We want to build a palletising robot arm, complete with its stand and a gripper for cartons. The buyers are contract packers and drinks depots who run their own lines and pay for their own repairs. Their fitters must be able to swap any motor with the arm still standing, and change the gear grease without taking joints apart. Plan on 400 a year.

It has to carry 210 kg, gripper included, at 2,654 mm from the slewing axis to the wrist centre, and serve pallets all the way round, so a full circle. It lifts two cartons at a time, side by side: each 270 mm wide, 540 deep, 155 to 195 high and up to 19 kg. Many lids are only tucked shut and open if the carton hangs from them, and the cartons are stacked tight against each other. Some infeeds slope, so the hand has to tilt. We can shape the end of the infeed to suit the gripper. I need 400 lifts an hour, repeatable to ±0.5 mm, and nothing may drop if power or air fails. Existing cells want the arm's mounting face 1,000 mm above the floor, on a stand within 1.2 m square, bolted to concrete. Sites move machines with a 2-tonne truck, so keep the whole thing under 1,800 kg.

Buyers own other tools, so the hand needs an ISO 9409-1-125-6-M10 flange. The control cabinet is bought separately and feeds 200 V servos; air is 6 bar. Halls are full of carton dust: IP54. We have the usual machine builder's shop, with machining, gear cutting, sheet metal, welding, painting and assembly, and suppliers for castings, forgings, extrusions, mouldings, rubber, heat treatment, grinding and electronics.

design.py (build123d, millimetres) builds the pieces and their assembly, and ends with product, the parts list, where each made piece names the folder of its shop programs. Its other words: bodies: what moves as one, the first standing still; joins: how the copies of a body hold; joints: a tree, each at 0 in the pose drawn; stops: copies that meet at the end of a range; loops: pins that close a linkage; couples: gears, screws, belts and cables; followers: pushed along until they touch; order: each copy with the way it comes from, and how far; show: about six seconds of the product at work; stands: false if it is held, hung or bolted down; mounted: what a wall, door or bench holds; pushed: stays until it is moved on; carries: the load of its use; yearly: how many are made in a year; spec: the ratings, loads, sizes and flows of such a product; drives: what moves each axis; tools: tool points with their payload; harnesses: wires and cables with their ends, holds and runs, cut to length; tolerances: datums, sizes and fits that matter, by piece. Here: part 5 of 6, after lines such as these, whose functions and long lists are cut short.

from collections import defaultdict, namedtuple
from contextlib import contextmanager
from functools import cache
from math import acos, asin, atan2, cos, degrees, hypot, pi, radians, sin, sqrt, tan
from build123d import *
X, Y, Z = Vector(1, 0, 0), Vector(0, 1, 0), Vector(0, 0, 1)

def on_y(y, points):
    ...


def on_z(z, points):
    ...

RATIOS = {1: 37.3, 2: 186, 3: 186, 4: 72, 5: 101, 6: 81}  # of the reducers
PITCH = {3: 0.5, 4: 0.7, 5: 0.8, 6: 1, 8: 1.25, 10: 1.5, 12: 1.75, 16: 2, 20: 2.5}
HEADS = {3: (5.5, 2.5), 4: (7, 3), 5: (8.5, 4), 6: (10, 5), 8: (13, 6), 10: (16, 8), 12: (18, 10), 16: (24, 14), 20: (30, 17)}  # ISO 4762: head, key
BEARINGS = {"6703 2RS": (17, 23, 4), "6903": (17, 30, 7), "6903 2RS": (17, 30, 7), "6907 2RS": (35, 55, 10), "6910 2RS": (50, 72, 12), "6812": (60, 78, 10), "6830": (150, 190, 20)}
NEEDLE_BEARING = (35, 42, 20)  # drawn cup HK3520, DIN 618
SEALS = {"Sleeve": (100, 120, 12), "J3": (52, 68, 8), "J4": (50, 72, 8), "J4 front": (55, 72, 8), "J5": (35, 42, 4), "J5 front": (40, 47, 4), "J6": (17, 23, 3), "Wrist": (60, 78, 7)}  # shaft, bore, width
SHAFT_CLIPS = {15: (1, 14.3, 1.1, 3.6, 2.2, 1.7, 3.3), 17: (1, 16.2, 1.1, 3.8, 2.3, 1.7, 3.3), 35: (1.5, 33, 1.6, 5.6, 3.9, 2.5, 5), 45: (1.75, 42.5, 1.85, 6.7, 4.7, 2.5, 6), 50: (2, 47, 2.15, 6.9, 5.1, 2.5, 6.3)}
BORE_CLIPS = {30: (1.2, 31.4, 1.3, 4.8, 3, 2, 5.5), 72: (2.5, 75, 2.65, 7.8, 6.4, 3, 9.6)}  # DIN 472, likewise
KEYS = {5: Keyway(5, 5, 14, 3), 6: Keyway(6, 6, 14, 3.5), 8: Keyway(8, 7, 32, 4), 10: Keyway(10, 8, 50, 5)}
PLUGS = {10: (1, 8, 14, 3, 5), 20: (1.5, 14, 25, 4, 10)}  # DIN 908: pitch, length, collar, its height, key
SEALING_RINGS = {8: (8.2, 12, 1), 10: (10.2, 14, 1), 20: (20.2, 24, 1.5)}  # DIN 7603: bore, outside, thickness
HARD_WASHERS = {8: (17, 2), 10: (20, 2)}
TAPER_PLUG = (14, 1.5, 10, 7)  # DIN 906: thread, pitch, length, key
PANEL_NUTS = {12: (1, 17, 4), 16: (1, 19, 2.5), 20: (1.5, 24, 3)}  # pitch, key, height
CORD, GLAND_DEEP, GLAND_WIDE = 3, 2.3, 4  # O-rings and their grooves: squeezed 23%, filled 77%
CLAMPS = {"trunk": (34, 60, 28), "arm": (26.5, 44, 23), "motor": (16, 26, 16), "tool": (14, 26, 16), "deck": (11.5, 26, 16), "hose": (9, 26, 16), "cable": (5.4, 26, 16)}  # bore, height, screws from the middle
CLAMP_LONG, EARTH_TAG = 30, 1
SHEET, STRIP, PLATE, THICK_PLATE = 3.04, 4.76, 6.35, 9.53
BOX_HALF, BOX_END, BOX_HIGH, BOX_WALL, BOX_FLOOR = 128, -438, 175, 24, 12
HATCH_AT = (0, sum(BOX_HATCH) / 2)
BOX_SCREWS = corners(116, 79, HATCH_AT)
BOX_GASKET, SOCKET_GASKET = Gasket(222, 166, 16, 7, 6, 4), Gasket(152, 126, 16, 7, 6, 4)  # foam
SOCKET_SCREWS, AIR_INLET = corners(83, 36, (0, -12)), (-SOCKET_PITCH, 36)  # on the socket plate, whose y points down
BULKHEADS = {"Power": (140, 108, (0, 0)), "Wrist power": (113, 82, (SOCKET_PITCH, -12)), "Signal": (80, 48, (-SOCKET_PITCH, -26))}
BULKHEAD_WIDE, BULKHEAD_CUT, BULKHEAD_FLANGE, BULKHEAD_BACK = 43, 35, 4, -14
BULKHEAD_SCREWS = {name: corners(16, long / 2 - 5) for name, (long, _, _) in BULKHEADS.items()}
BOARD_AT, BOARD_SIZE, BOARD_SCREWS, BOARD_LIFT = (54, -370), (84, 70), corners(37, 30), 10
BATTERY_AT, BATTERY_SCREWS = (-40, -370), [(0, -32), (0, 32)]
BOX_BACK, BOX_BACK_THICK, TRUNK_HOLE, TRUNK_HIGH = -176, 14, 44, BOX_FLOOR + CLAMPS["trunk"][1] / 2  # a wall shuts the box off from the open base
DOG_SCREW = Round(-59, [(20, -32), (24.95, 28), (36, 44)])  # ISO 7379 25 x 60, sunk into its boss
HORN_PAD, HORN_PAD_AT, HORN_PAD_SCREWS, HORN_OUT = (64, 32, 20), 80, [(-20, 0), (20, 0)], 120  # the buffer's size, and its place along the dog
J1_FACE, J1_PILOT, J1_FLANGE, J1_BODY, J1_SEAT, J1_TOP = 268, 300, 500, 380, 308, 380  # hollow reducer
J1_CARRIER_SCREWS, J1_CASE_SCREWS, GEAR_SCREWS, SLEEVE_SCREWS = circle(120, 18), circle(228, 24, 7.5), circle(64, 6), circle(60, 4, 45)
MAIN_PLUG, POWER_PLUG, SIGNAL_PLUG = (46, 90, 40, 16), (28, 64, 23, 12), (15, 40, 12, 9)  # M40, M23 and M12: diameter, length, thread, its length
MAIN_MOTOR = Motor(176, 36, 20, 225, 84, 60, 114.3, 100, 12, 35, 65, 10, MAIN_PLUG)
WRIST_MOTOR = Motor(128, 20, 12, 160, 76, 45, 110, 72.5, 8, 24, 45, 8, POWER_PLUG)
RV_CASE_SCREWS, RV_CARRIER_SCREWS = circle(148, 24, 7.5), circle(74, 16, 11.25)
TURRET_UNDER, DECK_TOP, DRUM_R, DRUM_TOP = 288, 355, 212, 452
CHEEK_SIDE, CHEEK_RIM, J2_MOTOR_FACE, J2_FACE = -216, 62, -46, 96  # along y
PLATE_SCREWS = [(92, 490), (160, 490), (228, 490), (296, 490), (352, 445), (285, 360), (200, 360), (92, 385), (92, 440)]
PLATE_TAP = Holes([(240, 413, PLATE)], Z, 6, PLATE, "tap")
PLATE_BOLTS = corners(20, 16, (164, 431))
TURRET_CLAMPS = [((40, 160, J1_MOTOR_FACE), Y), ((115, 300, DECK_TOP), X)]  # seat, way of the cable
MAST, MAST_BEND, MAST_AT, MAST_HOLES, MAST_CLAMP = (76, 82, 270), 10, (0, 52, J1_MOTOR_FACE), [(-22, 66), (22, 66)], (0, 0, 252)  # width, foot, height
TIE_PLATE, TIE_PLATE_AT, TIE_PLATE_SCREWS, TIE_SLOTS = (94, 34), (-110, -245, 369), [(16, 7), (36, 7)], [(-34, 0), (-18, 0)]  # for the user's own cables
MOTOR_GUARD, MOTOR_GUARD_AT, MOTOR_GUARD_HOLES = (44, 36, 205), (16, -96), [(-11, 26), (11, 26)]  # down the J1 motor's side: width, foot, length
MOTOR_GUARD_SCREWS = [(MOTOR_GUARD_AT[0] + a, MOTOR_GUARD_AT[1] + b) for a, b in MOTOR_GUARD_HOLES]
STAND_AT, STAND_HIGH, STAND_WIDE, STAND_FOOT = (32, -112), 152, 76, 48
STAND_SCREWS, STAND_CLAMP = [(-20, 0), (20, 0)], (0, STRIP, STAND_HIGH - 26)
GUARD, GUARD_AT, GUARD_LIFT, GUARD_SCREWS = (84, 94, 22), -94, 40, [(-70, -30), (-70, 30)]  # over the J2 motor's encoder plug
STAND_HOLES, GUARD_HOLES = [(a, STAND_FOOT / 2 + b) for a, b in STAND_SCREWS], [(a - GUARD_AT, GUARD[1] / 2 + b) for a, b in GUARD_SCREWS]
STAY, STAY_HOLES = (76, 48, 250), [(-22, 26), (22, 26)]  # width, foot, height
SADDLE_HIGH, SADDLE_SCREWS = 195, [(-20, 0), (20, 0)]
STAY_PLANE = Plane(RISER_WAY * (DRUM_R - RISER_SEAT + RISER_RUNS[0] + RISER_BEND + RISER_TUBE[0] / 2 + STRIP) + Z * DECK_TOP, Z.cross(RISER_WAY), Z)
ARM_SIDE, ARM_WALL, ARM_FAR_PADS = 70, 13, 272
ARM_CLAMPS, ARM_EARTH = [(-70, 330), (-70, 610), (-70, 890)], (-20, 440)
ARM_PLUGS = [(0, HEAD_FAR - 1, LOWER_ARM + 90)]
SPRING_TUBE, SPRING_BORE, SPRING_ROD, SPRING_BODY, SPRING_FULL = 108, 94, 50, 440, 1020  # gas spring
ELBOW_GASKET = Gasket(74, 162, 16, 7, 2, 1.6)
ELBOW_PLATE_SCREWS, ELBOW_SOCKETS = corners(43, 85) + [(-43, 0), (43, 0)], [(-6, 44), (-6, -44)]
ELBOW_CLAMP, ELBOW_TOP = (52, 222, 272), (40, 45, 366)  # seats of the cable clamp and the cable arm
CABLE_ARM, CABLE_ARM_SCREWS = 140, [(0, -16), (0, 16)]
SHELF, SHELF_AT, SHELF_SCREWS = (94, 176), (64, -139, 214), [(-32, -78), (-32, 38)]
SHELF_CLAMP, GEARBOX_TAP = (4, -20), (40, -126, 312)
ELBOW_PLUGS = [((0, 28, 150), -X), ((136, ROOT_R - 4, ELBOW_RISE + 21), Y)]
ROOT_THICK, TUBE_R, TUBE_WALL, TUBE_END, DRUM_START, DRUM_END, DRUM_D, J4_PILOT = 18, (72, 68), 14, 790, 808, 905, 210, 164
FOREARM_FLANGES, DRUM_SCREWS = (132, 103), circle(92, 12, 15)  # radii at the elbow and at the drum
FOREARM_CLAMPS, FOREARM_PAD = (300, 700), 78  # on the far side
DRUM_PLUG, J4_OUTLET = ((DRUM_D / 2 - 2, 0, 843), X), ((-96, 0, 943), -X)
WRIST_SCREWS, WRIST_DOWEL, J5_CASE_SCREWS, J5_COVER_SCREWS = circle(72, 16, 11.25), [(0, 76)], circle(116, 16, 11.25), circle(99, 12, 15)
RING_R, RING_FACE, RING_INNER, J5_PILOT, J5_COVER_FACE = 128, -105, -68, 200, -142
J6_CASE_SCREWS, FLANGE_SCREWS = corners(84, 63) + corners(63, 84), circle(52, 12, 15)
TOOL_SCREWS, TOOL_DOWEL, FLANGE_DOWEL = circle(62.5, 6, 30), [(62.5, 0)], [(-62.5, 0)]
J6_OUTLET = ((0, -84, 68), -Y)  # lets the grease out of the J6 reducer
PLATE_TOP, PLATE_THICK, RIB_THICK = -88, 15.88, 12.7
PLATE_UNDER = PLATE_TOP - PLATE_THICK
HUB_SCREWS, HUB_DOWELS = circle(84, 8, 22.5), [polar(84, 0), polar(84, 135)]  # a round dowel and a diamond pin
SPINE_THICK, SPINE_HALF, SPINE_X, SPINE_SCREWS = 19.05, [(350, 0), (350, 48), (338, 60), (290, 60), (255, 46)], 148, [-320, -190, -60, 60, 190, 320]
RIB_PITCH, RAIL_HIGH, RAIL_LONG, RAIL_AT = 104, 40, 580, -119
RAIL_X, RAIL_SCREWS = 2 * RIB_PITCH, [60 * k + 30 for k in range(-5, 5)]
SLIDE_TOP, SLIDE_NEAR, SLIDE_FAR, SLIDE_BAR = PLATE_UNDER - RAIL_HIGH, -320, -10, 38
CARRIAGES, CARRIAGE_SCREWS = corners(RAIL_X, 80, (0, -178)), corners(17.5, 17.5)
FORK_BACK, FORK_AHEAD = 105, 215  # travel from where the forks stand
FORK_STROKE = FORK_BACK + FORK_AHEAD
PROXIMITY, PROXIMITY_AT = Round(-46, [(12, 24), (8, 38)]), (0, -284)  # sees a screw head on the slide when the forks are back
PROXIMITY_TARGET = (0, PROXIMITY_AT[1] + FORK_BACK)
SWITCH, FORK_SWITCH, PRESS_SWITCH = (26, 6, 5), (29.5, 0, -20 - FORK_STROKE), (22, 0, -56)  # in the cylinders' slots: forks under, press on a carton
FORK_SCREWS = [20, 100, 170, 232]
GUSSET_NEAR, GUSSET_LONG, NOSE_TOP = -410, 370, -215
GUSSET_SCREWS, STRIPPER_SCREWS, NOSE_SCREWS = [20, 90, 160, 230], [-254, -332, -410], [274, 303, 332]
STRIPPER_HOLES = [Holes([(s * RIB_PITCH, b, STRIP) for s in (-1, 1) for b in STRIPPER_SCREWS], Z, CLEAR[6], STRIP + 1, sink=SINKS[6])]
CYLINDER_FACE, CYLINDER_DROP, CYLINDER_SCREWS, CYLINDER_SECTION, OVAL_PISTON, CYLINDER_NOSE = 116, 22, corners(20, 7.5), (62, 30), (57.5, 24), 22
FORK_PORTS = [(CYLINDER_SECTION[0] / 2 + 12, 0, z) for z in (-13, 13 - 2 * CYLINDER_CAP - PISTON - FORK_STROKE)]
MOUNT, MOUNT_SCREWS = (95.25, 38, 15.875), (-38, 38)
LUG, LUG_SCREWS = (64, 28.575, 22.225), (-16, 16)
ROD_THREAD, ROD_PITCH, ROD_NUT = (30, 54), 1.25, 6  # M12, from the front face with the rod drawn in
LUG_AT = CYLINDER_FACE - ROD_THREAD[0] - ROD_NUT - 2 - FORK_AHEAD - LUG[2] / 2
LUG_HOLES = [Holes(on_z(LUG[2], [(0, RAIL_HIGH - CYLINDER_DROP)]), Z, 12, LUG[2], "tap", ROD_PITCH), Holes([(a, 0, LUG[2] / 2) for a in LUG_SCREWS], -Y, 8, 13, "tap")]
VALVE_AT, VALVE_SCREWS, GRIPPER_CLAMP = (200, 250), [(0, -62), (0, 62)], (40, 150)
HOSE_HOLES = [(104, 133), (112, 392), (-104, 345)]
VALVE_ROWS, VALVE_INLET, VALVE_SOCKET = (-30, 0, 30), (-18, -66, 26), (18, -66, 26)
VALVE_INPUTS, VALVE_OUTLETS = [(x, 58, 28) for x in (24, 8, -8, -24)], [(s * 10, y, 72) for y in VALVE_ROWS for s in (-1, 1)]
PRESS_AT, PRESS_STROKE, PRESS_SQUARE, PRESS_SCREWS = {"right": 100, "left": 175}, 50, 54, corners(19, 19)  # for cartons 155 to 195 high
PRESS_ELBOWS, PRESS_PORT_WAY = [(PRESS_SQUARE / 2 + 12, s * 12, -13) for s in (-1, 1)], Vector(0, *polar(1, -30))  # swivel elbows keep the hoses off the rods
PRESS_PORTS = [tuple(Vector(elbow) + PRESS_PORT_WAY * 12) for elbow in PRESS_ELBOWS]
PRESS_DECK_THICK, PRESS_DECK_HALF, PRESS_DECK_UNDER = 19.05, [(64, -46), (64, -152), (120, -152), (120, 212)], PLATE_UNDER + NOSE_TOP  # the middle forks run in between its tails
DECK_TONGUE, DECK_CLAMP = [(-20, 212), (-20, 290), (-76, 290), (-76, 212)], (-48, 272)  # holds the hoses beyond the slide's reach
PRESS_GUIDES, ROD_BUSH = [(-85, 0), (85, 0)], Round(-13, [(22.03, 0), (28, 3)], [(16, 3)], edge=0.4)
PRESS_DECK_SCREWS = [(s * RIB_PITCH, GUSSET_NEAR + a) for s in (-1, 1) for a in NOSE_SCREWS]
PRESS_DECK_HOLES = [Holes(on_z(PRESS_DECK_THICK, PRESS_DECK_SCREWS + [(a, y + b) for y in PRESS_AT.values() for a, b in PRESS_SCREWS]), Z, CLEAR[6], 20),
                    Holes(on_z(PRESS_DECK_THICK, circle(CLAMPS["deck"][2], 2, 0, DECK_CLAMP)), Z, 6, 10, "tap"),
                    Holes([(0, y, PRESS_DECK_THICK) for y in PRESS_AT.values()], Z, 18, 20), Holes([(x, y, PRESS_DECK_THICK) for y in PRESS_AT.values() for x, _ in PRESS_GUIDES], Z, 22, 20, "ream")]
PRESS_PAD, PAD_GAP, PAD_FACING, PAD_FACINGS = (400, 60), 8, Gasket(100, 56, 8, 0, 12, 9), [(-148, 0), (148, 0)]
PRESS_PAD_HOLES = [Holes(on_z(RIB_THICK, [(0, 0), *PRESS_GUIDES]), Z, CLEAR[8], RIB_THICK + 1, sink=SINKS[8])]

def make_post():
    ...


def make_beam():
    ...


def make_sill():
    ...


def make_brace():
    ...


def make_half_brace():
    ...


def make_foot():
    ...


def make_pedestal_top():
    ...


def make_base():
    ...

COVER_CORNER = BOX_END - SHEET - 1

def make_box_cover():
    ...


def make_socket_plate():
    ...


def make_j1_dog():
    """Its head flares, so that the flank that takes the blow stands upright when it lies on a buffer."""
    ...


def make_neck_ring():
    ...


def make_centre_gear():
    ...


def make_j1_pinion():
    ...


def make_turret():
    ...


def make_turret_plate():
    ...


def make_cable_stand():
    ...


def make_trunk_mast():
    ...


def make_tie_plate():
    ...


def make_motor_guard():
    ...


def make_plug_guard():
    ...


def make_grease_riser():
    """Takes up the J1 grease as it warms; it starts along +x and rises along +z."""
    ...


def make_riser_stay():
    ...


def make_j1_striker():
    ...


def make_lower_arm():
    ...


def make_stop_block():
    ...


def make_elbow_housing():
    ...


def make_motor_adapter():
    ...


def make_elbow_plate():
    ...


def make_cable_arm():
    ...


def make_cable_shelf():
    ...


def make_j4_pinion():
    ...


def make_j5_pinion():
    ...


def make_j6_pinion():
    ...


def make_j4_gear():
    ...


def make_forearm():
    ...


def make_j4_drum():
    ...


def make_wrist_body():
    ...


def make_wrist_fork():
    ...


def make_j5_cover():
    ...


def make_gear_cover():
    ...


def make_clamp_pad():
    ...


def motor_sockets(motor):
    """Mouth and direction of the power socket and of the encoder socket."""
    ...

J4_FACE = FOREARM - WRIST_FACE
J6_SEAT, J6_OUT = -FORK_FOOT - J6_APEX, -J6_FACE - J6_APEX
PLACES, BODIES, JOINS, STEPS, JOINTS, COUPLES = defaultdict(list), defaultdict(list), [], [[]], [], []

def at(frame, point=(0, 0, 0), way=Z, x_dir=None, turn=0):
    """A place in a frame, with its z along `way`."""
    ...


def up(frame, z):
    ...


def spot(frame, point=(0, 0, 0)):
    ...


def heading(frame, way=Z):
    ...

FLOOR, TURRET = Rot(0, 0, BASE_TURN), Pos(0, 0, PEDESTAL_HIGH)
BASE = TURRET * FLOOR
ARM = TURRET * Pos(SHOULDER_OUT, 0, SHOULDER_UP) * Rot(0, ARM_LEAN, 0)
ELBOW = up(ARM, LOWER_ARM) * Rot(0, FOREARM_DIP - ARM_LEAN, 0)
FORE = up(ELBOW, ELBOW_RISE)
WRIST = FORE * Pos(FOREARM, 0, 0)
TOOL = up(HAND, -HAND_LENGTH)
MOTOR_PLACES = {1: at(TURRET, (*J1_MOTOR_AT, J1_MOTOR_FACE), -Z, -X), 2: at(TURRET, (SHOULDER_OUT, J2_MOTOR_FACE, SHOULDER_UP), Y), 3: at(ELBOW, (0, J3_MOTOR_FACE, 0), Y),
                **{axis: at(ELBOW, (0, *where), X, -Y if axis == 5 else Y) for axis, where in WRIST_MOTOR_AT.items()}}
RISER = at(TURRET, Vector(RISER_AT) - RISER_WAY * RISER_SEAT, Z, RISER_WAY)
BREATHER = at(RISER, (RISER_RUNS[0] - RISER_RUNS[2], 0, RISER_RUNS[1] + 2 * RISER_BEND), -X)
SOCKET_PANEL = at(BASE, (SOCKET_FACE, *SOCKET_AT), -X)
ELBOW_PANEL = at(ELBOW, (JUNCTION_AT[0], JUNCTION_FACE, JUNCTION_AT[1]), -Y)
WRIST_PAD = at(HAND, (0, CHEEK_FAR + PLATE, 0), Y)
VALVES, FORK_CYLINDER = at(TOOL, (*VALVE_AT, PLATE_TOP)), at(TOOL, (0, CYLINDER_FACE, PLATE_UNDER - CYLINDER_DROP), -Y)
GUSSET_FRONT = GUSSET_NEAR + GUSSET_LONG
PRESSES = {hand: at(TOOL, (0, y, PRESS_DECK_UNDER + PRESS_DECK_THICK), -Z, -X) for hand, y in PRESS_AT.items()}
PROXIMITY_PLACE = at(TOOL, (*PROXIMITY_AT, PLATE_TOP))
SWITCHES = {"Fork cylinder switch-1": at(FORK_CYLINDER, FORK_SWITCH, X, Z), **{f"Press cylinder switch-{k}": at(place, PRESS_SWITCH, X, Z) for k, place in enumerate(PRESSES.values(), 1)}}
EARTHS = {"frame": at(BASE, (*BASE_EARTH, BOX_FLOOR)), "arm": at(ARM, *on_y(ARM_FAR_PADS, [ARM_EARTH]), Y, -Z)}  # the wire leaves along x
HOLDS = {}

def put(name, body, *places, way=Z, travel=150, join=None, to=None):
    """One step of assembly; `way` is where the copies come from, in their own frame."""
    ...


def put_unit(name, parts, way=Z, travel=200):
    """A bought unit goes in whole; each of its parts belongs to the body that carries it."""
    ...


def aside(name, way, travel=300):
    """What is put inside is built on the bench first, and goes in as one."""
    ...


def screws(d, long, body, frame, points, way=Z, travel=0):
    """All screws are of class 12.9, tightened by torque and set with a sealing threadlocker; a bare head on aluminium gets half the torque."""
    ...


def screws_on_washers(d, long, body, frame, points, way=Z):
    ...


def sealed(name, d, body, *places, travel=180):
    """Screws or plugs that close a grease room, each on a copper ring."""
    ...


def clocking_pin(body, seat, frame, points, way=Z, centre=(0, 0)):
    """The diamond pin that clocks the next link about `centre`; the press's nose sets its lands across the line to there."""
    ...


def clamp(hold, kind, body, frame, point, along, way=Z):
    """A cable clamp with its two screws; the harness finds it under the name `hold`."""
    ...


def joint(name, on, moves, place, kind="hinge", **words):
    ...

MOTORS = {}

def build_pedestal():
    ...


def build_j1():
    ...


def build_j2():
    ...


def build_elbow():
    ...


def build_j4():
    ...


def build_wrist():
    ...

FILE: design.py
def build_gripper():
    fork_switch, *press_switches = SWITCHES.values()
    with aside("gripper hub", heading(TOOL, -Z), 150):
        hub = put("Gripper hub", "hand", TOOL, way=-Z)
        put("Dowel 10x20", "hand", at(TOOL, (*HUB_DOWELS[0], PLATE_TOP + 10), -Z), travel=30, join="press", to=hub)
        clocking_pin("hand", hub, TOOL, on_z(PLATE_TOP, HUB_DOWELS[1:]), -Z, HUB_DOWELS[0])
    screws_on_washers(10, 35, "hand", TOOL, on_z(-16, TOOL_SCREWS), -Z)  # friction passes 2,500 N m
    with aside("gripper", heading(TOOL, -Z), 150):
        put("Gripper plate", "hand", up(TOOL, PLATE_UNDER))
        put("Grommet", "hand", *[at(TOOL, point) for point in on_z(PLATE_TOP, HOSE_HOLES)], join="snap", to="Gripper plate-1")
        for s in (-1, 1):
            put("Spine", "hand", at(TOOL, (s * SPINE_X - SPINE_THICK / 2, 0, PLATE_TOP), X))
            screws(8, 30, "hand", TOOL, [(s * SPINE_X, y, PLATE_UNDER) for y in SPINE_SCREWS], -Z)
            rail = at(TOOL, (s * RAIL_X, RAIL_AT, PLATE_UNDER), -Z, Y)
            put("Guide rail", "hand", rail)
            screws(6, 25, "hand", rail, [(a, 0, 13) for a in RAIL_SCREWS])
        put("Guide carriage", "forks", *[at(TOOL, point, -Z, Y) for point in on_z(PLATE_UNDER, CARRIAGES)], way=-X, travel=450)
        with aside("fork cylinder", heading(TOOL, -Z), 100):
            put_unit("Fork cylinder", [("barrel", "hand", FORK_CYLINDER), ("rod", "forks", up(FORK_CYLINDER, FORK_AHEAD)), ("switch", "hand", fork_switch)])
            put("Cylinder mount", "hand", at(FORK_CYLINDER, (0, CYLINDER_DROP, 0)), travel=200)
            screws(6, 30, "hand", FORK_CYLINDER, on_z(MOUNT[2], CYLINDER_SCREWS))
            lug = at(TOOL, (0, LUG_AT + LUG[2] / 2, SLIDE_TOP), -Y)
            put("Rod nut", "forks", up(at(lug, LUG_HOLES[0].points[0]), -LUG[2] - ROD_NUT))
            put("Rod lug", "forks", lug)
        screws(8, 30, "hand", TOOL, [(a, CYLINDER_FACE - MOUNT[2] / 2, PLATE_TOP) for a in MOUNT_SCREWS])
    screws_on_washers(8, 35, "hand", TOOL, on_z(PLATE_UNDER, HUB_SCREWS), -Z)  # and here 2,800
    with aside("forks", heading(TOOL, -Z), 120):
        put("Slide", "forks", up(TOOL, SLIDE_TOP))
        screws(8, 12, "forks", TOOL, on_z(SLIDE_TOP, [PROXIMITY_TARGET]))
        for mid in (0, -RAIL_X, RAIL_X):
            for s in (-1, 1):
                x = mid + s * RIB_PITCH / 2
                put("Fork", "forks", at(TOOL, (x - RIB_THICK / 2, SLIDE_NEAR, SLIDE_TOP), X), way=-Y)
                screws(6, 25, "forks", TOOL, [(x + s * RIB_THICK / 2, SLIDE_NEAR + a, SLIDE_TOP - RIB_THICK / 2) for a in FORK_SCREWS], X * s)
    screws(6, 20, "forks", TOOL, [(x + a, y + b, SLIDE_TOP - RIB_THICK) for x, y in CARRIAGES for a, b in CARRIAGE_SCREWS], -Z)
    screws(8, 25, "forks", TOOL, [(a, LUG_AT, SLIDE_TOP - RIB_THICK) for a in LUG_SCREWS], -Z)
    for s in (-1, 1):
        put("Gusset", "hand", at(TOOL, (s * RIB_PITCH - RIB_THICK / 2, GUSSET_NEAR, PLATE_UNDER), X), way=-X, travel=420)
        screws(6, 30, "hand", TOOL, [(s * RIB_PITCH, GUSSET_NEAR + a, PLATE_TOP) for a in GUSSET_SCREWS])
    stripper = at(TOOL, (0, GUSSET_FRONT, PLATE_UNDER), Y, -X)
    put("Stripper", "hand", stripper)
    put("Sunk screw M6x16", "hand", *[at(stripper, point) for point in STRIPPER_HOLES[0].points], travel=25)
    deck = up(TOOL, PRESS_DECK_UNDER)
    with aside("presses", heading(TOOL, Y), 450):
        put("Press deck", "hand", deck)
        put("Rod bush", "hand", *[at(deck, point) for point in PRESS_DECK_HOLES[-1].points], join="press", to="Press deck-1")
        for (hand, place), switch in zip(PRESSES.items(), press_switches):
            body, pad = f"{hand} pad", up(place, PRESS_DECK_THICK + PAD_GAP)
            put_unit("Press cylinder", [("barrel", "hand", place), ("rod", body, place), ("switch", "hand", switch)], -Z)
            screws(6, 30, "hand", place, on_z(PRESS_DECK_THICK, PRESS_SCREWS))
            put("Guide rod", body, *[at(pad, point, -Z) for point in on_z(0, PRESS_GUIDES)])
            bar = put("Press pad", body, pad)
            put("Sunk screw M8x25", body, *[at(pad, point) for point in PRESS_PAD_HOLES[0].points])
            put("Pad facing", body, *[at(pad, point) for point in on_z(RIB_THICK, PAD_FACINGS)], join="glue", to=bar)
            joint(f"{hand} press", "hand", body, place, "slide", range=[0, PRESS_STROKE])
    screws(6, 35, "hand", deck, on_z(PRESS_DECK_THICK, PRESS_DECK_SCREWS))
    put("Valve terminal", "hand", VALVES)
    put("Proximity switch", "hand", PROXIMITY_PLACE)
    put("Socket nut M12", "hand", PROXIMITY_PLACE)
    screws(6, 20, "hand", VALVES, on_z(8, VALVE_SCREWS))
    joint("forks", "hand", "forks", FORK_CYLINDER, "slide", range=[-FORK_AHEAD, FORK_BACK])


def panel_socket(name, nut, body, panel_place, thick, points):
    put(name, body, *[at(panel_place, point) for point in on_z(thick, points)], travel=40)
    put(nut, body, *[at(panel_place, point, -Z) for point in on_z(0, points)], travel=40)

def build_fittings():
    """Plugs for the grease, brackets and clamps for the harness, sockets and covers."""
    stay = TURRET * STAY_PLANE.location
    with aside("grease riser", heading(RISER, X), 150):
        put("Grease riser", "turret", RISER, join="glue", to="Turret-1")  # sealed in with retaining compound
        put("Riser stay", "turret", stay, way=-Y)
        saddle = at(stay, (0, STRIP, SADDLE_HIGH), Y)
        put("Pipe saddle", "turret", saddle, travel=30)
        screws(6, 8, "turret", saddle, on_z(2, SADDLE_SCREWS))
        put("Breather", "turret", BREATHER, join="press", to="Grease riser-1")
    screws(6, 16, "turret", stay, on_z(STRIP, STAY_HOLES))
    sealed("Screw plug M10", 10, "arm", *[at(ARM, point, Y) for point in ARM_PLUGS])
    for plug in ELBOW_PLUGS:
        sealed("Screw plug M10", 10, "elbow", at(ELBOW, *plug))
    mast, tie_plate = at(TURRET, MAST_AT), at(TURRET, TIE_PLATE_AT)
    with aside("trunk mast", heading(mast), 60):
        put("Trunk mast", "turret", mast)
        clamp("mast", "trunk", "turret", mast, MAST_CLAMP, Z, -Y)
    screws(6, 16, "turret", mast, on_z(PLATE, MAST_HOLES))
    put("Tie plate", "turret", tie_plate)
    screws(6, 12, "turret", tie_plate, on_z(SHEET, TIE_PLATE_SCREWS))
    put("Motor guard", "turret", at(MOTOR_PLACES[1], (*MOTOR_GUARD_AT, -MAIN_MOTOR.body - SHEET)), way=-Z, travel=220)
    screws(6, 12, "turret", MOTOR_PLACES[1], on_z(-MAIN_MOTOR.body - SHEET, MOTOR_GUARD_SCREWS), -Z)
    stand = at(TURRET, (STAND_AT[0], STAND_AT[1] - STAND_FOOT / 2, DRUM_TOP))
    with aside("cable stand", heading(stand), 60):
        put("Cable stand", "turret", stand)
        clamp("stand", "motor", "turret", stand, STAND_CLAMP, -X, Y)
    screws(6, 16, "turret", stand, on_z(STRIP, STAND_HOLES))
    plate = at(TURRET, (0, CHEEK_SIDE, 0), -Y)
    put("Turret plate", "turret", plate)
    screws(6, 16, "turret", plate, on_z(PLATE, PLATE_SCREWS) + PLATE_TAP.points)
    screws(12, 25, "turret", plate, on_z(PLATE, PLATE_BOLTS))
    arm, shelf = at(ELBOW, ELBOW_TOP), at(ELBOW, SHELF_AT, -Y)
    put("Cable arm", "elbow", arm)
    screws(6, 20, "elbow", arm, on_z(THICK_PLATE, CABLE_ARM_SCREWS))
    put("Cable shelf", "elbow", shelf)
    screws(6, 20, "elbow", shelf, on_z(THICK_PLATE, SHELF_SCREWS))
    board, battery = at(BASE, (*BOARD_AT, BOX_FLOOR + BOARD_LIFT)), at(BASE, (*BATTERY_AT, BOX_FLOOR))
    put("Board spacer", "frame", *[at(board, point) for point in on_z(-BOARD_LIFT, BOARD_SCREWS)], travel=180)
    put("Encoder board", "frame", board, travel=180)
    screws(3, 20, "frame", board, on_z(1.6, BOARD_SCREWS))
    put("Battery", "frame", battery, travel=180)
    screws(4, 12, "frame", battery, on_z(3, BATTERY_SCREWS), travel=180)
    for body, place in EARTHS.items():
        screws(6, 12, body, place, [(0, 0, EARTH_TAG)], travel=180)
    for k, (point, along) in enumerate(TURRET_CLAMPS):
        clamp(f"turret {k + 1}", "arm", "turret", TURRET, point, along)
    for k, point in enumerate(on_y(ARM_FAR_PADS, ARM_CLAMPS)):
        clamp(f"arm {k + 1}", "arm", "arm", ARM, point, Z, Y)
    clamp("elbow", "arm", "elbow", ELBOW, ELBOW_CLAMP, Z, Y)
    clamp("cable arm", "hose", "elbow", arm, (-CABLE_ARM, 0, THICK_PLATE), X)
    clamp("shelf", "cable", "elbow", shelf, (*SHELF_CLAMP, THICK_PLATE), Y)
    for k, x in enumerate(FOREARM_CLAMPS):
        clamp(f"forearm {k + 1}", "tool", "elbow", FORE, (x, FOREARM_PAD, 0), X, Y)
    clamp("wrist", "tool", "fork", WRIST_PAD, (0, 0, THICK_PLATE), X)
    clamp("gripper", "tool", "hand", TOOL, (*GRIPPER_CLAMP, PLATE_TOP), X)
    clamp("deck", "deck", "hand", TOOL, (*DECK_CLAMP, PRESS_DECK_UNDER + PRESS_DECK_THICK), Y)
    for axis, place in MOTOR_PLACES.items():
        for name, socket in zip(("Main power plug" if axis <= 3 else "Power plug", "Signal plug"), motor_sockets(MAIN_MOTOR if axis <= 3 else WRIST_MOTOR)):
            put(name, "turret" if axis <= 2 else "elbow", at(place, *socket), travel=20)
    back = at(MOTOR_PLACES[2], (0, 0, -MAIN_MOTOR.body - GUARD_LIFT))
    put("Guard spacer", "turret", *[at(back, point) for point in on_z(0, GUARD_SCREWS)], way=-Z)
    put("Plug guard", "turret", at(back, (GUARD_AT, -GUARD[1] / 2, -SHEET)), way=-Z)
    screws(6, 55, "turret", back, on_z(-SHEET, GUARD_SCREWS), -Z)
    put("Socket gasket", "frame", up(SOCKET_PANEL, -SOCKET_GASKET.room), travel=20)
    with aside("socket plate", heading(SOCKET_PANEL), 12):  # lowered beside the box, and then pushed on
        put("Socket plate", "frame", SOCKET_PANEL)
        for name, (_, _, point) in BULKHEADS.items():
            housing = at(SOCKET_PANEL, (*point, PLATE))
            put(f"{name} socket", "frame", housing)
            screws(4, 10, "frame", housing, on_z(BULKHEAD_FLANGE, BULKHEAD_SCREWS[name]))
        panel_socket("Air inlet", "Socket nut M16", "frame", SOCKET_PANEL, PLATE, [AIR_INLET])
    screws(6, 16, "frame", SOCKET_PANEL, on_z(PLATE, SOCKET_SCREWS))
    put("Elbow gasket", "elbow", up(ELBOW_PANEL, -ELBOW_GASKET.room), travel=300)
    with aside("elbow plate", heading(ELBOW_PANEL), 300):
        put("Elbow plate", "elbow", ELBOW_PANEL)
        panel_socket("Tool socket", "Socket nut M20", "elbow", ELBOW_PANEL, SHEET, ELBOW_SOCKETS)
    screws(5, 12, "elbow", ELBOW_PANEL, on_z(SHEET, ELBOW_PLATE_SCREWS))
    put("Box gasket", "frame", at(BASE, (*HATCH_AT, BOX_HIGH - BOX_GASKET.room)), travel=20)
    put("Box cover", "frame", at(BASE, (0, COVER_CORNER, BOX_HIGH + SHEET), -Z, -X), way=-Y - Z * 0.2, travel=220)
    screws(6, 12, "frame", BASE, on_z(BOX_HIGH + SHEET, BOX_SCREWS))


for build in (build_pedestal, build_j1, build_j2, build_elbow, build_j4, build_wrist, build_gripper, build_fittings):
    build()


# one palletising cycle: J1 to J6, forks, presses, seconds
PICK, CARRY, PLACE, PRESSED = (0, 22, -4, 0, -18, 0), (-45, 0, -35, 20, 35, -45), (-95, 42, -32, 0, -10, -95), 25
CYCLE = [(*PICK, FORK_BACK, 0, 1), (*PICK, -FORK_AHEAD, 0, 1), (*PICK, -FORK_AHEAD, PRESSED, 0.3), (*CARRY, -FORK_AHEAD, PRESSED, 1.2), (*PLACE, -FORK_AHEAD, PRESSED, 1.3),
         (*PLACE, -FORK_AHEAD, 0, 0.3), (*PLACE, FORK_BACK, 0, 1), (0, 0, 0, 0, 0, 0, 0, 0, 1.5)]


def placed(name, piece):
    return [place * piece for place in PLACES[name]]


# ================================================================ parts list
CREAM, SLATE, NAVY, GREY = "#ece6c8 paint", "#2c3440 paint", "#161c28 paint", "#8f9ca8 paint"
MILD, ALLOY, GEAR_STEEL, C45 = "mild steel S235", "alloy steel 42CrMo4", "case-hardening steel 16MnCr5", "steel C45"
IRON, CAST_ALU, ALU = "ductile iron", "aluminium A356", "aluminium 6061-T6"  # the foundry heat-treats the A356 to T6
MADE = {
    (MILD, GREY): ["Foot", "Post", "Sill", "Beam", "Brace", "Half brace", "Pedestal top"],
    (IRON, CREAM): ["Base", "Neck ring", "Turret", "Lower arm", "Wrist body"],
    (IRON, SLATE): ["J1 striker"],
    (CAST_ALU, CREAM): ["Elbow housing", "Forearm", "Wrist fork"],
    (MILD, CREAM): ["Box cover", "Socket plate", "Cable stand", "Trunk mast", "Riser stay", "Gear cover", "Clamp pad"],
    ("structural steel S355", CREAM): ["Grease riser"],
    ("structural steel S355", SLATE): ["J1 dog"],
    (MILD, SLATE): ["Turret plate", "Cable arm", "Stop block", "Plug guard", "Motor guard", "Tie plate", "Elbow plate", "Cable shelf"],
    (ALU, CREAM): ["Motor adapter", "J4 drum", "J5 cover"],
    (GEAR_STEEL, "steel"): ["Centre gear", "J1 pinion", "J4 pinion", "J5 pinion", "J6 pinion", "J4 gear", "J5 gear", "J6 gear", "Spur gear", "Idler"],
    (ALLOY, "steel"): ["Foot pin", "Top pin", "J4 tube", "J5 tube", "J6 tube", "J6 drive shaft", "J5 shaft", "J6 shaft", "Cross shaft", "Idler pin"],
    (C45, "steel"): ["Spacer", "Cartridge", "Guide rod"],
    (C45, "blackened steel"): ["End washer", "Tool flange"],
    ("structural steel S355", "blackened steel"): ["Clamp ring", "Bearing retainer"],
    ("acetal (POM)", "white plastic"): ["J5 guide bush", "J6 guide bush"],
    (ALU, "aluminium"): ["Cable sleeve", "Gear carrier", "Gripper hub", "Gripper plate", "Spine", "Slide", "Fork", "Gusset", "Cylinder mount", "Rod lug", "Press deck", "Press pad", "Stripper"],
    ("foam", "black rubber"): ["Box gasket", "Socket gasket", "Pad facing"],
    ("rubber NBR", "black rubber"): ["Elbow gasket", "Wrist gasket"],
    ("FR4", "green plastic"): ["Encoder board"]}


def thread(d, z0, z1, points=((0, 0),), pitch=0, male=False):
    return [{"male": male, "d": d, "pitch": pitch or PITCH[d], "from": [x, y, z0], "to": [x, y, z1]} for x, y in points]


def port_thread(mouth, way, d=10, long=10):
    return [{"male": False, "d": d, "pitch": 1.5 if d > 30 else 1, "from": list(mouth), "to": list(Vector(mouth) - way * long)}]


def bought(name, grams, material="steel", finish=None, threads=()):
    return {"bought": name, "grams": grams, "material": material, "finish": finish or material, **({"threads": threads} if threads else {})}


def combi_screw(d, long):
    wide, thick = HARD_WASHERS[d]
    return bought(f"socket head screw M{d}x{long}, 12.9, hexagon socket {HEADS[d][1]}, with a captive hardened washer {wide} x {thick}", round(d * d * (16 * d + 6 * long) / 1000), finish="blackened steel",
                  threads=thread(d, thick + 2 * d + 12 - long, thick - long, male=True))


def reducer(name, sold_as, case, carrier, sun):
    """Grams and tapped holes of the three parts of a bought reducer."""
    return {f"{name} {part}": bought(sold_as, grams, "steel", "steel" if part == "input" else CREAM, threads) for part, (grams, threads) in zip(("case", "carrier", "input"), (case, carrier, sun))}


def servo(kind, motor, sold_as, case_grams, rotor_grams):
    sockets = [port_thread(*socket, *plug[2:])[0] for socket, plug in zip(motor_sockets(motor), (motor.plug, SIGNAL_PLUG))]
    rear = thread(6, -motor.body, 14 - motor.body, GUARD_SCREWS + MOTOR_GUARD_SCREWS) if motor == MAIN_MOTOR else []
    parts = {"case": bought(sold_as, case_grams, "aluminium", NAVY, sockets + rear), "rotor": bought(sold_as, rotor_grams, threads=thread(8, motor.shaft, motor.shaft - 22)), "ball cage": bought(sold_as, 30)}
    return {f"{kind} motor {part}": entry for part, entry in parts.items() if f"{kind} motor {part}" in PLACES}


GAS_SPRING = f"nitrogen gas spring with bushed eyes {SPRING_FULL} long, stroke 160, 30000 N at 150 bar"
GUIDE = f"profile rail and carriage 25, standard, {RAIL_LONG} long, 26.5 kN"
AIR_CYLINDER = f"flat air cylinder with oval piston, bore 40, stroke {FORK_STROKE}, cushioned, with push-in fittings and a 24 V piston sensor, 754 N at 6 bar"
BLOCK_CYLINDER = f"block air cylinder, bore 40, stroke {PRESS_STROKE}, with push-in fittings and a 24 V piston sensor, 754 N at 6 bar"
PIECES = {
    **{name: {"folder": name.lower().replace(" ", "_"), "material": material, "finish": finish} for (material, finish), names in MADE.items() for name in names},
    **servo("Main", MAIN_MOTOR, "AC servomotor 200 V 5.5 kW 39 A, 35 Nm rated, 88 Nm peak, 3600 rpm, with 24 V 72 Nm brake, absolute encoder and shaft seal", 19000, 8000),
    **servo("Wrist", WRIST_MOTOR, "AC servomotor 200 V 2.5 kW 14 A, 12 Nm rated, 33 Nm peak, 3800 rpm, with 24 V 24 Nm brake, absolute encoder and shaft seal", 8000, 3000),
    **reducer("J1 reducer", f"hollow cycloidal reducer with main bearing, 4900 Nm, ratio {RATIOS[1]}", (52000, ()), (72000, thread(16, J1_FACE, J1_FACE + 26, J1_CARRIER_SCREWS)), (5000, thread(8, 395, 379, GEAR_SCREWS))),
    **reducer("Arm reducer", f"cycloidal reducer with main bearing, 4900 Nm, ratio {RATIOS[2]}", (17000, ()), (33500, thread(16, 0, -28, RV_CARRIER_SCREWS)), (1500, ())),
    **reducer("J4 reducer", f"hollow cycloidal reducer with main bearing and seals at its output, 1400 Nm, ratio {RATIOS[4]}", (7000, thread(10, DRUM_END, DRUM_END + 18, DRUM_SCREWS)), (9000, thread(10, J4_FACE, J4_FACE - 19, WRIST_SCREWS) + port_thread(*J4_OUTLET)), (1300, ())),
    **reducer("J5 reducer", f"cycloidal reducer with main bearing, 1570 Nm, ratio {RATIOS[5]}", (8500, thread(5, -J5_COVER_FACE, 130, J5_COVER_SCREWS)), (10000, ()), (1400, ())),
    **reducer("J6 reducer", f"cycloidal reducer with main bearing, 784 Nm, ratio {RATIOS[6]}", (6000, port_thread(*J6_OUTLET)), (7500, thread(10, J6_OUT, J6_OUT - 18, FLANGE_SCREWS)), (400, ())),
    "Large mitre gear": bought("mitre gear, module 2.5, 32 teeth, hardened, bore 45 with keyway", 330),
    "Small mitre gear": bought("mitre gear, module 2.5, 20 teeth, hardened, bore 15 with keyway", 120),
    "Gas spring cylinder": bought(GAS_SPRING, 11000, finish=NAVY),
    "Gas spring rod": bought(GAS_SPRING, 10000, finish=NAVY),
    "Buffer": bought("polyurethane stop buffer 36 x 32 x 52", 60, "rubber", "#e08a10 plastic"),
    "J1 buffer": bought("polyurethane stop buffer {} x {} x {}".format(*HORN_PAD), 45, "rubber", "#e08a10 plastic"),
    "Trunk grommet": bought(f"split rubber grommet for a {TRUNK_HOLE} mm hole, {BOX_BACK_THICK} mm wall, IP54", 22, "rubber", "black rubber"),
    "Pipe saddle": bought("two-hole pipe saddle DIN 1597 for 12.7 tube", 22, finish="zinc steel"),
    **{f"Bearing {name} {ring} ring": bought("deep groove ball bearing {} C3, {} x {} x {}".format(name, *BEARINGS[name]), grams / 2)
       for name, grams in (("6903", 18), ("6903 2RS", 18), ("6907 2RS", 74), ("6910 2RS", 130), ("6812", 104)) for ring in ("inner", "outer")},
    **{f"Bearing 6830 {ring} ring": bought("deep groove ball bearing 6830 2RS C3, {} x {} x {}, sealed, greased for life".format(*BEARINGS["6830"]), 580) for ring in ("inner", "outer")},
    **{f"Bearing 6703 2RS {part}": bought("deep groove ball bearing 6703 2RS C3, {} x {} x {}, sealed, greased for life".format(*BEARINGS["6703 2RS"]), 1.4) for part in ("inner ring", "outer ring", "ball cage")},
    "Needle bearing": bought("drawn cup needle bearing HK3520, {} x {} x {}".format(*NEEDLE_BEARING), 44),
    **{f"{name} seal": bought(f"rotary shaft seal {d} x {bore} x {wide}, type {'A' if wide > 4 else 'G'}, nbr", round((bore**2 - d**2) * wide / 950, 1), "rubber", "black rubber") for name, (d, bore, wide) in SEALS.items()},
    "Breather": bought("push-on breather cap for 12.7 tube, nbr", 2, "rubber", "black rubber"),
    "Grommet": bought("rubber grommet for a 24 mm hole, bore 19, 16 mm panel", 5, "rubber", "black rubber"),
    **{f"Sealing ring {d}": bought(f"flat sealing ring DIN 7603 {d} x {outside} x {t}, copper, for M{d}", round((outside**2 - bore**2) * t / 142, 1), "copper") for d, (bore, outside, t) in SEALING_RINGS.items()},
    **{f"Circlip {d}": bought(f"shaft circlip DIN 471 {d} x {t}, groove {groove} x {slot}", round(d * d / 250, 1), "spring steel", "blackened steel") for d, (t, groove, slot, *_) in SHAFT_CLIPS.items()},
    **{f"Bore circlip {d}": bought(f"bore circlip DIN 472 {d} x {t}, groove {groove} x {slot}", round(d * d / 330, 1), "spring steel", "blackened steel") for d, (t, groove, slot, *_) in BORE_CLIPS.items()},
    **{f"Key {w}": bought(f"parallel key DIN6885 A {w} x {h} x {long}, steel C45", round(w * h * long / 135, 1)) for w, h, long, _ in KEYS.values()},
    **{f"Screw plug M{d}": bought(f"screw plug DIN908 M{d}x{pitch}, steel, hexagon socket {across}", round(d * d / 11), finish="zinc steel" if d == 10 else "blackened steel", threads=thread(d, -1.5, -long, pitch=pitch, male=True))
       for d, (pitch, long, _, _, across) in PLUGS.items()},
    **{name: {"bought": name.replace("Screw", "ISO4762"), "finish": "blackened steel"} for name in PLACES if name.startswith("Screw M")},
    **{name: {"bought": name.replace("Sunk screw", "ISO10642")} for name in PLACES if name.startswith("Sunk screw")},
    "Shoulder screw": bought("shoulder screw 25 x 60, M20, ISO 7379, 12.9", 415, finish="blackened steel", threads=thread(*DOG_SCREW.outside[0], DOG_SCREW.start, male=True)),
    **{name: {"bought": name.replace("O-ring", "ORING") + f"x{CORD}"} for name in PLACES if name.startswith("O-ring")},
    **{name: {"bought": name.replace("Dowel", "ISO2338")} for name in PLACES if name.startswith("Dowel")},
    "Washer M20": {"bought": "ISO7089 M20"},
    **{f"Combi screw M{d}x{long}": combi_screw(d, long) for d, long in ((8, 35), (10, 35), (10, 45), (10, 130))},
    "Round pin": bought("locating pin DIN 6321 B 16 g6 x 22, shank 12 n6, hardened", 44),
    "Diamond pin": bought("diamond locating pin DIN 6321 C 16 g6 x 22, shank 12 n6, hardened", 32),
    "Diamond pin 10": bought("diamond locating pin DIN 6321 C 10 g6 x 10, shank 6 n6, hardened", 6),
    "Drain plug": bought("taper screw plug DIN906 M14x1.5, steel, hexagon socket 7", 9.4, finish="blackened steel", threads=thread(TAPER_PLUG[0], 0, -TAPER_PLUG[2], pitch=TAPER_PLUG[1], male=True)),
    "Rod bush": bought("flanged sintered bush 16 x 22 x 16, flange 28 x 3", 24, "sintered bronze SINT-A50, oil-soaked", "brass"),
    "Rod nut": {"bought": f"ISO4035 M12x{ROD_PITCH}"},
    "Large washer M8": bought("extra large washer ISO7094 M8, 28 x 3", 13),
    "Board spacer": bought(f"round spacer M3 x {BOARD_LIFT}, bore 3.2, outside 6, brass", 1.7, "brass"),
    "Guard spacer": bought(f"round spacer M6 x {GUARD_LIFT}, bore 6.4, outside 12, aluminium", 9, "aluminium", SLATE),
    **{f"{kind.title()} clamp": bought(f"split block cable clamp, bore {bore}", high, "PP", "black plastic") for kind, (bore, high, _) in CLAMPS.items()},
    "Guide rail": bought(GUIDE, 3.2 * RAIL_LONG),
    "Guide carriage": bought(GUIDE, 510, threads=thread(6, RAIL_HIGH, RAIL_HIGH - 8, CARRIAGE_SCREWS)),
    "Fork cylinder barrel": bought(AIR_CYLINDER, 1000, "aluminium", threads=thread(6, 0, -16, CYLINDER_SCREWS)),
    "Fork cylinder rod": bought(AIR_CYLINDER, 680, threads=thread(12, *ROD_THREAD, pitch=ROD_PITCH, male=True)),
    "Fork cylinder switch": bought(AIR_CYLINDER, 8, "PA6", "black plastic"),
    "Press cylinder barrel": bought(BLOCK_CYLINDER, 620, "aluminium", NAVY, thread(6, 0, -16, PRESS_SCREWS)),
    "Press cylinder rod": bought(BLOCK_CYLINDER, 220, threads=thread(8, PRESS_DECK_THICK + PAD_GAP, PRESS_DECK_THICK + PAD_GAP - 16)),
    "Press cylinder switch": bought(BLOCK_CYLINDER, 8, "PA6", "black plastic"),
    "Valve terminal": bought("IO-Link valve terminal, three bistable 5/2 solenoid valves 24 V 1 W with exhaust throttles, non-return valve and pressure switch at the inlet, four M8 inputs, M12 socket", 750, "aluminium"),
    "Proximity switch": bought("inductive proximity switch M12x1, 4 mm, 24 V PNP, with M8 lead", 35, "brass", "steel", thread(12, PROXIMITY.start, PROXIMITY.outside[0][1], pitch=1, male=True)),
    "Battery": bought("lithium encoder battery 3.6 V 7.2 Ah in its holder, with fuse and leads", 75, "ABS", "black plastic"),
    "Main power plug": bought("M40 servo power plug, 6 pins, 630 V 70 A", 320, "zinc", SLATE, thread(40, 0, -MAIN_PLUG[3], pitch=1.5, male=True)),
    "Power plug": bought("M23 servo power plug, 6 pins, 630 V 30 A", 110, "zinc", SLATE, thread(23, 0, -POWER_PLUG[3], pitch=1, male=True)),
    "Signal plug": bought("M12 screened plug, 8 pins", 25, "zinc", SLATE, thread(12, 0, -SIGNAL_PLUG[3], pitch=1, male=True)),
    "Power socket": bought("heavy-duty bulkhead connector 24B with gasket, six two-pole modules of 70 A for 16 mm2, two earth terminals on the frame, 1000 V", 480, "aluminium"),
    "Wrist power socket": bought("heavy-duty bulkhead connector 16B with gasket, three four-pole modules of 40 A for 4 mm2, 830 V, and one twelve-pole module of 10 A", 320, "aluminium"),
    "Signal socket": bought("heavy-duty bulkhead connector 6B with gasket, 24 contacts of 10 A", 160, "aluminium"),
    "Tool socket": bought("M12 panel socket, 4 pins, on an M20 sealing flange", 40, "PA6", CREAM, thread(20, 0, -16, pitch=1.5, male=True)),
    "Air inlet": bought("push-in bulkhead union for 8 mm hose, M16x1", 30, "brass", "steel", thread(16, 0, -16, pitch=1, male=True)),
    **{f"Socket nut M{d}": bought(f"thin panel nut M{d}x{pitch}, hexagon {across}, {high} thick, brass", round((0.87 * across**2 - 0.79 * d * d) * high / 120, 1), "brass", "steel", thread(d, 0, high, pitch=pitch)) for d, (pitch, across, high) in PANEL_NUTS.items()}}

# ================================================================ wiring
# The cabinet, with its six servo stages, brake outputs and two-channel stop circuit, is left out: its cables end at the base's sockets.
# Rails: 3 x 200 V from each servo stage, which trips on overload (at 0.9 N m/A, J1 to J3: 39 A rms, peak 98 A; J4 to J6: 14 A, peak 38 A); 24 V from each
# brake output (1 A; the stop circuit cuts both); 5 V, 0.6 A for the encoders, fused on the board; 3.6 V from the fused battery for their turn counters;
# 24 V, 0.15 A for the valve terminal; air at 6 bar. The base, the lower arm and each motor have an earth wire of their own.
# Motors and brakes: one power socket for J1 to J3, one for the wrist and all brakes, single PTFE wires in an open braid, M40 or M23 plug. Among eighteen loaded
# wires, at 0.57 of their rating alone, 16 mm2 bear 41 A and 4 mm2 17.5 A. Through J1 all lie loose and greased, and are clamped untwisted with J1 in mid range.
# Encoders: signal socket, screened twisted pairs to the encoder board
# and from it to each M12 plug; the screens pass through the board, and its brass spacers earth them on the base.
# Gripper: IO-Link from the signal socket over the elbow's box to the valve terminal, which reports the air pressure and four switches.
# Without current the valves stay as they are, and without air the non-return valve keeps forks and presses closed.
ENCODER_CABLE, BOARD_CABLE, TOOL_CABLE = "3x2x0.14 screened twisted pair robot cable", "7x2x0.25 screened twisted pair cable", "4x0.25 screened robot cable"
VALVE_NETS = {"+24V": "brown", "+24V VALVES": "white", "0V": "blue", "IO-LINK": "black"}
MOTOR_PINS = {"U": 1, "V": 2, "PE": 3, "BRAKE+": 4, "BRAKE-": 5, "W": 6}  # the third is the leading earth contact
BRAKE_LEADS = {"BRAKE+": "brown", "BRAKE-": "blue"}
SWITCH_PINS = {"1": "brown", "3": "blue", "4": "black"}  # M8 to IEC 61076-2-104: +24 V, 0 V, signal


def end(on, by, frame, point, out=Z, **words):
    return {"on": on, "by": by, "at": spot(frame, point), "out": heading(frame, out), **words}


def breakout(frame, point, along):
    return {"at": spot(frame, point), "along": heading(frame, along)}


def way_points(frame, *points):
    return [spot(frame, point) for point in points]


def tool_cable(first, last, pin=1):
    return {"kind": TOOL_CABLE, "d": 5, "from": first, "to": last, "cores": [[net, str(pin + k), str(k + 1), colour, 0.15] for k, (net, colour) in enumerate(VALVE_NETS.items())]}

def arm_harness():
    ends = {name.lower(): end("Socket plate-1", f"heavy-duty {pins}", SOCKET_PANEL, (*BULKHEADS[name][2], PLATE + BULKHEAD_BACK), -Z, drawn=f"{name} socket-1", amps=amps, fitted_in_place=True)
            for name, pins, amps in (("Power", 14, 70), ("Wrist power", 24, 40), ("Signal", 24, 10))}  # the brakes' contacts, 13 to 24, are of the 10 A size
    ends |= {f"{body} earth": end(casting, "ring M6", EARTHS[body], (0, 0, 0), X, row=heading(EARTHS[body])) for body, casting in (("frame", "Base-1"), ("arm", "Lower arm-1"))}
    ends |= {"air": end("Air inlet-1", "fitting", SOCKET_PANEL, (*AIR_INLET, PLATE - 16), -Z), "board": {"board": "Encoder board-1", "ref": "J7"},
             "valve air": end("Valve terminal-1", "fitting", VALVES, VALVE_INLET, -Y), "valves": end("Valve terminal-1", "M12 4", VALVES, VALVE_SOCKET, -Y)}
    for k, (name, point) in enumerate(zip(("user in", "user out"), ELBOW_SOCKETS), 1):
        ends[name] = end(f"Tool socket-{k}", "M12 4", ELBOW_PANEL, (*point, SHEET + 14), exit=heading(ELBOW_PANEL, Y), keyed="pins on one, sockets on the other")
    pairs = ["+5V_IN", "GND", *(f"{line}{axis}" for axis in sorted(MOTORS) for line in "AB"), "SCREEN"]
    colours = "white brown green yellow grey pink blue red black violet grey-pink red-blue white-green brown-green bare".split()
    wires = [["PE", f"power.{pin}", f"{body} earth.1", f"{size} mm2 PTFE flex 600 V green-yellow", 0] for pin, body, size in zip((13, 14), EARTHS, (16, 4))]
    cables = [tool_cable("signal", "user in", len(pairs) + 1), tool_cable("user out", "valves"), {"kind": "PA12 hose 8x6 black", "d": 8, "from": "air", "to": "valve air"},
              {"kind": BOARD_CABLE, "d": 6.4, "from": "signal", "to": "board", "cores": [[net, str(pin), str(pin), colour, 0.6 if pin <= 2 else 0.02] for pin, (net, colour) in enumerate(zip(pairs, colours), 1)]}]
    for axis, (motor, _) in sorted(MOTORS.items()):
        socket, plug, size, number, copper, amps = ("power", "Main power plug", MAIN_PLUG, axis, 16, 39) if axis <= 3 else ("wrist power", "Power plug", POWER_PLUG, axis - 3, 4, 14)
        for name, piece, k, (_, long, d, _), pins in ((f"motor {axis}", plug, number, size, 6), (f"encoder {axis}", "Signal plug", axis, SIGNAL_PLUG, 8)):
            ends[name] = end(motor, f"M{d} {pins}", PLACES[piece][k - 1], (0, 0, long), drawn=f"{piece}-{k}", keyed="axis number on a sleeve, and length")
        ends[f"board {axis}"] = {"board": "Encoder board-1", "ref": f"J{axis}", "keyed": "axis number on a sleeve"}
        leads = [("U", "red", amps), ("V", "white", amps), ("W", "black", amps), ("PE", "green-yellow", 0)]
        wires += [[f"{net}{axis}", f"{socket}.{pin}", f"motor {axis}.{MOTOR_PINS[net]}", f"{copper} mm2 PTFE flex 600 V {colour}", load] for pin, (net, colour, load) in enumerate(leads, 4 * number - 3)]
        wires += [[f"{net}{axis}", f"wrist power.{pin}", f"motor {axis}.{MOTOR_PINS[net]}", f"0.5 mm2 PTFE flex {colour}", 1] for pin, (net, colour) in enumerate(BRAKE_LEADS.items(), 11 + 2 * axis)]
        cores = zip(("+5V", "GND", f"A{axis}", f"B{axis}", "VBAT", "GND", "SCREEN"), colours[:6] + colours[-1:])
        cables.append({"kind": ENCODER_CABLE, "d": 5, "from": f"board {axis}", "to": f"encoder {axis}", "cores": [[net, str(pin), str(pin), colour, 0.1] for pin, (net, colour) in enumerate(cores, 1)]})
    holds = {name: hold for name, hold in HOLDS.items() if name != "deck"}
    holds |= {"box": breakout(BASE, (0, -240, 48), Y), "rear": breakout(ELBOW, (-300, 130, 300), -X - Y - Z), "near": breakout(ELBOW, (-320, -30, 200), -Y)}
    braided = [
        ["mast", 580, *way_points(TURRET, (45, -12, 800), (98, -10, 700), (70, 10, 560), (56, 70, 495)), "turret 1", 250, *way_points(TURRET, (35, 270, 450)), "turret 2"],
        ["turret 2", 890, *way_points(TURRET, (330, 320, 420), (400, 320, 600), (260, 310, 800)), "arm 1", 290, "arm 2", 290, "arm 3", 625, *way_points(ARM, (-70, 300, 1100), (60, 280, 1200)), "elbow"],
        ["mast", 390, *way_points(TURRET, (30, -30, 780), (85, -75, 680), (85, -110, 595)), "stand", 285, *way_points(TURRET, (-35, -180, 615)), "motor 2"],
        ["mast", 265, *way_points(TURRET, (25, -25, 775), (70, -48, 700)), "motor 1"],
        ["elbow", 460, *way_points(ELBOW, (-20, 240, 360), (-200, 200, 350)), "rear", 210, "near", 300, "motor 3"], ["rear", 130, "motor 5"], ["near", 200, "motor 4"], ["near", 190, "motor 6"]]
    sleeved = [
        ["rear", 250, "cable arm", 505, *way_points(ELBOW, (90, 70, 385), (200, 110, 290)), "forearm 1", 415, "forearm 2"],
        ["forearm 2", 1020, *way_points(WRIST, (-380, 160, 20), (-330, 410, 100), (-160, 375, 70)), "wrist"],
        ["wrist", 1145, *way_points(TOOL, (110, 200, 220), (60, 380, 150), (-110, 330, 30), (-90, 170, -50)), "gripper"]]
    bare = [["power", 175, "box", 58, "wall", 35, "base", 790, *way_points(TURRET, (0, -15, 140), (0, 0, 300), (0, 8, 460)), "mast"], ["wrist power", 150, "box"],
            ["signal", 225, "box"], ["signal", 230, "board"], ["air", 215, "box"], ["box", 95, "frame earth"], ["arm 1", 120, "arm earth"], *[[f"board {axis}", long, "box"] for axis, long in enumerate((145, 155, 170, 172, 165, 180), 1)],
            ["mast", 220, *way_points(TURRET, (0, -15, 780), (-10, -50, 740)), "encoder 1"], ["stand", 440, *way_points(TURRET, (-50, -200, 605), (20, -285, 640)), "encoder 2"],
            *[[hold, long, f"encoder {axis}"] for axis, (hold, long) in enumerate((("near", 365), ("near", 160), ("rear", 90), ("near", 140)), 3)],
            ["near", 585, *way_points(ELBOW, (-150, -120, 97), (60, -160, 97)), "user in"],
            ["user out", 285, "shelf", 585, *way_points(ELBOW, (100, -125, 335), (150, 0, 360), (200, 90, 300)), "forearm 1"], ["gripper", 255, "valves"], ["gripper", 270, "valve air"]]
    covered = [{"via": via, "cover": cover} for cover, runs in (("braid", braided), ("sleeve", sleeved)) for via in runs]
    return {"name": "Arm", "after": "Box gasket-1", "ends": ends, "holds": holds, "runs": bare + covered, "wires": wires, "cables": cables}


def through(hole):
    """Down through a grommet of the gripper's plate."""
    return [(*hole, PLATE_TOP + 70), (*hole, PLATE_UNDER)]


def fork_hoses():
    for k, (outlet, port, hole, long) in enumerate(zip(VALVE_OUTLETS, FORK_PORTS, HOSE_HOLES, (315, 470)), 1):
        yield {"name": f"Hose {k}", "ends": {"valve": end("Valve terminal-1", "fitting", VALVES, outlet), "port": end("Fork cylinder barrel-1", "fitting", FORK_CYLINDER, port, X)},
               "runs": [["valve", long, *way_points(TOOL, *through(hole)), "port"]], "cables": [{"kind": "PU hose 6x4 black", "d": 6, "from": "valve", "to": "port"}]}


def switch_lead(k, switch, place):
    """The two ends and the cable of the switch that goes to input k."""
    ends = {f"switch {k}": end(switch, "lead", place, (0, 0, 0)), f"input {k}": end("Valve terminal-1", "M8 3", VALVES, VALVE_INPUTS[k - 1], Y, keyed="number on a sleeve")}
    cores = [[net, pin, pin, colour, 0.02] for net, (pin, colour) in zip(("+24V", "0V", f"IN{k}"), SWITCH_PINS.items())]
    return ends, {"kind": "3x0.14 robot cable", "d": 3, "from": f"switch {k}", "to": f"input {k}", "cores": cores}


def fork_leads():
    leads = [("Proximity switch-1", up(PROXIMITY_PLACE, PROXIMITY.outside[-1][1]), 820, [(110, -150, PLATE_TOP + 20), (120, 60, PLATE_TOP + 20), (125, 300, PLATE_TOP + 70)]),
             ("Fork cylinder switch-1", up(SWITCHES["Fork cylinder switch-1"], SWITCH[2] + 1), 345, through(HOSE_HOLES[1])[::-1])]
    for k, (switch, place, long, via) in enumerate(leads, 1):
        ends, cable = switch_lead(k, switch, place)
        yield {"name": f"Switch lead {k}", "ends": ends, "runs": [[f"switch {k}", long, *way_points(TOOL, *via), f"input {k}"]], "cables": [cable]}


def press_harness():
    """Four hoses and two leads go down through the plate as one bundle, to a clamp on the deck."""
    ends, cables, runs = {}, [], [{"via": ["top", 535, *way_points(TOOL, *through(HOSE_HOLES[2])), "deck"], "cover": "spiral"}]
    ports = [(f"Press cylinder barrel-{k}", place, port) for k, place in enumerate(PRESSES.values(), 1) for port in PRESS_PORTS]
    for k, (outlet, (barrel, place, port), (above, below)) in enumerate(zip(VALVE_OUTLETS[2:], ports, ((160, 185), (180, 160), (145, 105), (160, 80))), 3):
        ends |= {f"valve {k}": end("Valve terminal-1", "fitting", VALVES, outlet), f"port {k}": end(barrel, "fitting", place, port, PRESS_PORT_WAY)}
        cables.append({"kind": "PU hose 4x2.5 black", "d": 4, "from": f"valve {k}", "to": f"port {k}"})
        runs += [[f"valve {k}", above, "top"], ["deck", below, f"port {k}"]]
    for k, ((switch, place), (above, below)) in enumerate(zip(list(SWITCHES.items())[1:], ((160, 210), (145, 125))), 3):
        lead_ends, cable = switch_lead(k, switch, up(place, SWITCH[2] + 1))
        ends |= lead_ends
        cables.append(cable)
        runs += [[f"input {k}", above, "top"], ["deck", below, f"switch {k}"]]
    return {"name": "Presses", "ends": ends, "holds": {"deck": HOLDS["deck"], "top": breakout(TOOL, (90, 335, PLATE_TOP + 115), -X)}, "runs": runs, "cables": cables}


HARNESSES = [
    arm_harness(),
    {"name": "Elbow box link", "after": "Socket nut M20-2", "runs": [["in", 115, "out"]],
     "ends": {name: end(f"Tool socket-{k}", "solder", ELBOW_PANEL, (*point, SHEET - 16), -Z, row=heading(ELBOW_PANEL, X), pitch=3) for k, (name, point) in enumerate(zip(("in", "out"), ELBOW_SOCKETS), 1)},
     "wires": [[net, f"in.{pin}", f"out.{pin}", f"0.25 mm2 {colour}", 0.15] for pin, (net, colour) in enumerate(VALVE_NETS.items(), 1)]},
    {"name": "Battery lead", "after": "Battery-1", "runs": [["cell", 90, "board"]],
     "ends": {"cell": end("Battery-1", "lead", BASE, (*BATTERY_AT, BOX_FLOOR + 20), row=heading(BASE, Y), pitch=3), "board": {"board": "Encoder board-1", "ref": "J8"}},
     "wires": [["BAT", "cell.1", "board.1", "AWG24 red", 0.01], ["GND", "cell.2", "board.2", "AWG24 black", 0.01]]},
    *fork_hoses(), *fork_leads(), press_harness()]


if __name__ == "__main__":
    assembly = Compound(children=[
        *placed("Foot", make_foot()),  # Foot
        *placed("Post", make_post()),  # Post
        *placed("Sill", make_sill()),  # Sill
        *placed("Beam", make_beam()),  # Beam
        *placed("Brace", make_brace()),  # Brace
        *placed("Half brace", make_half_brace()),  # Half brace
        *placed("Pedestal top", make_pedestal_top()),  # Pedestal top
        *placed("Base", make_base()),  # Base
        *placed("Neck ring", make_neck_ring()),  # Neck ring
        *placed("Turret", make_turret()),  # Turret
        *placed("Lower arm", make_lower_arm()),  # Lower arm
        *placed("Wrist body", make_wrist_body()),  # Wrist body
        *placed("J1 striker", make_j1_striker()),  # J1 striker
        *placed("Elbow housing", make_elbow_housing()),  # Elbow housing
        *placed("Forearm", make_forearm()),  # Forearm
        *placed("Wrist fork", make_wrist_fork()),  # Wrist fork
        *placed("Box cover", make_box_cover()),  # Box cover
        *placed("Socket plate", make_socket_plate()),  # Socket plate
        *placed("Cable stand", make_cable_stand()),  # Cable stand
        *placed("Trunk mast", make_trunk_mast()),  # Trunk mast
        *placed("Riser stay", make_riser_stay()),  # Riser stay
        *placed("Gear cover", make_gear_cover()),  # Gear cover
        *placed("Clamp pad", make_clamp_pad()),  # Clamp pad
        *placed("Grease riser", make_grease_riser()),  # Grease riser
        *placed("J1 dog", make_j1_dog()),  # J1 dog
        *placed("Turret plate", make_turret_plate()),  # Turret plate
        *placed("Cable arm", make_cable_arm()),  # Cable arm
        *placed("Stop block", make_stop_block()),  # Stop block
        *placed("Plug guard", make_plug_guard()),  # Plug guard
        *placed("Motor guard", make_motor_guard()),  # Motor guard
        *placed("Tie plate", make_tie_plate()),  # Tie plate
        *placed("Elbow plate", make_elbow_plate()),  # Elbow plate
        *placed("Cable shelf", make_cable_shelf()),  # Cable shelf
        *placed("Motor adapter", make_motor_adapter()),  # Motor adapter
        *placed("J4 drum", make_j4_drum()),  # J4 drum
        *placed("J5 cover", make_j5_cover()),  # J5 cover
        *placed("Centre gear", make_centre_gear()),  # Centre gear
        *placed("J1 pinion", make_j1_pinion()),  # J1 pinion
        *placed("J4 pinion", make_j4_pinion()),  # J4 pinion
        *placed("J5 pinion", make_j5_pinion()),  # J5 pinion
        *placed("J6 pinion", make_j6_pinion()),  # J6 pinion
        *placed("J4 gear", make_j4_gear()),  # J4 gear
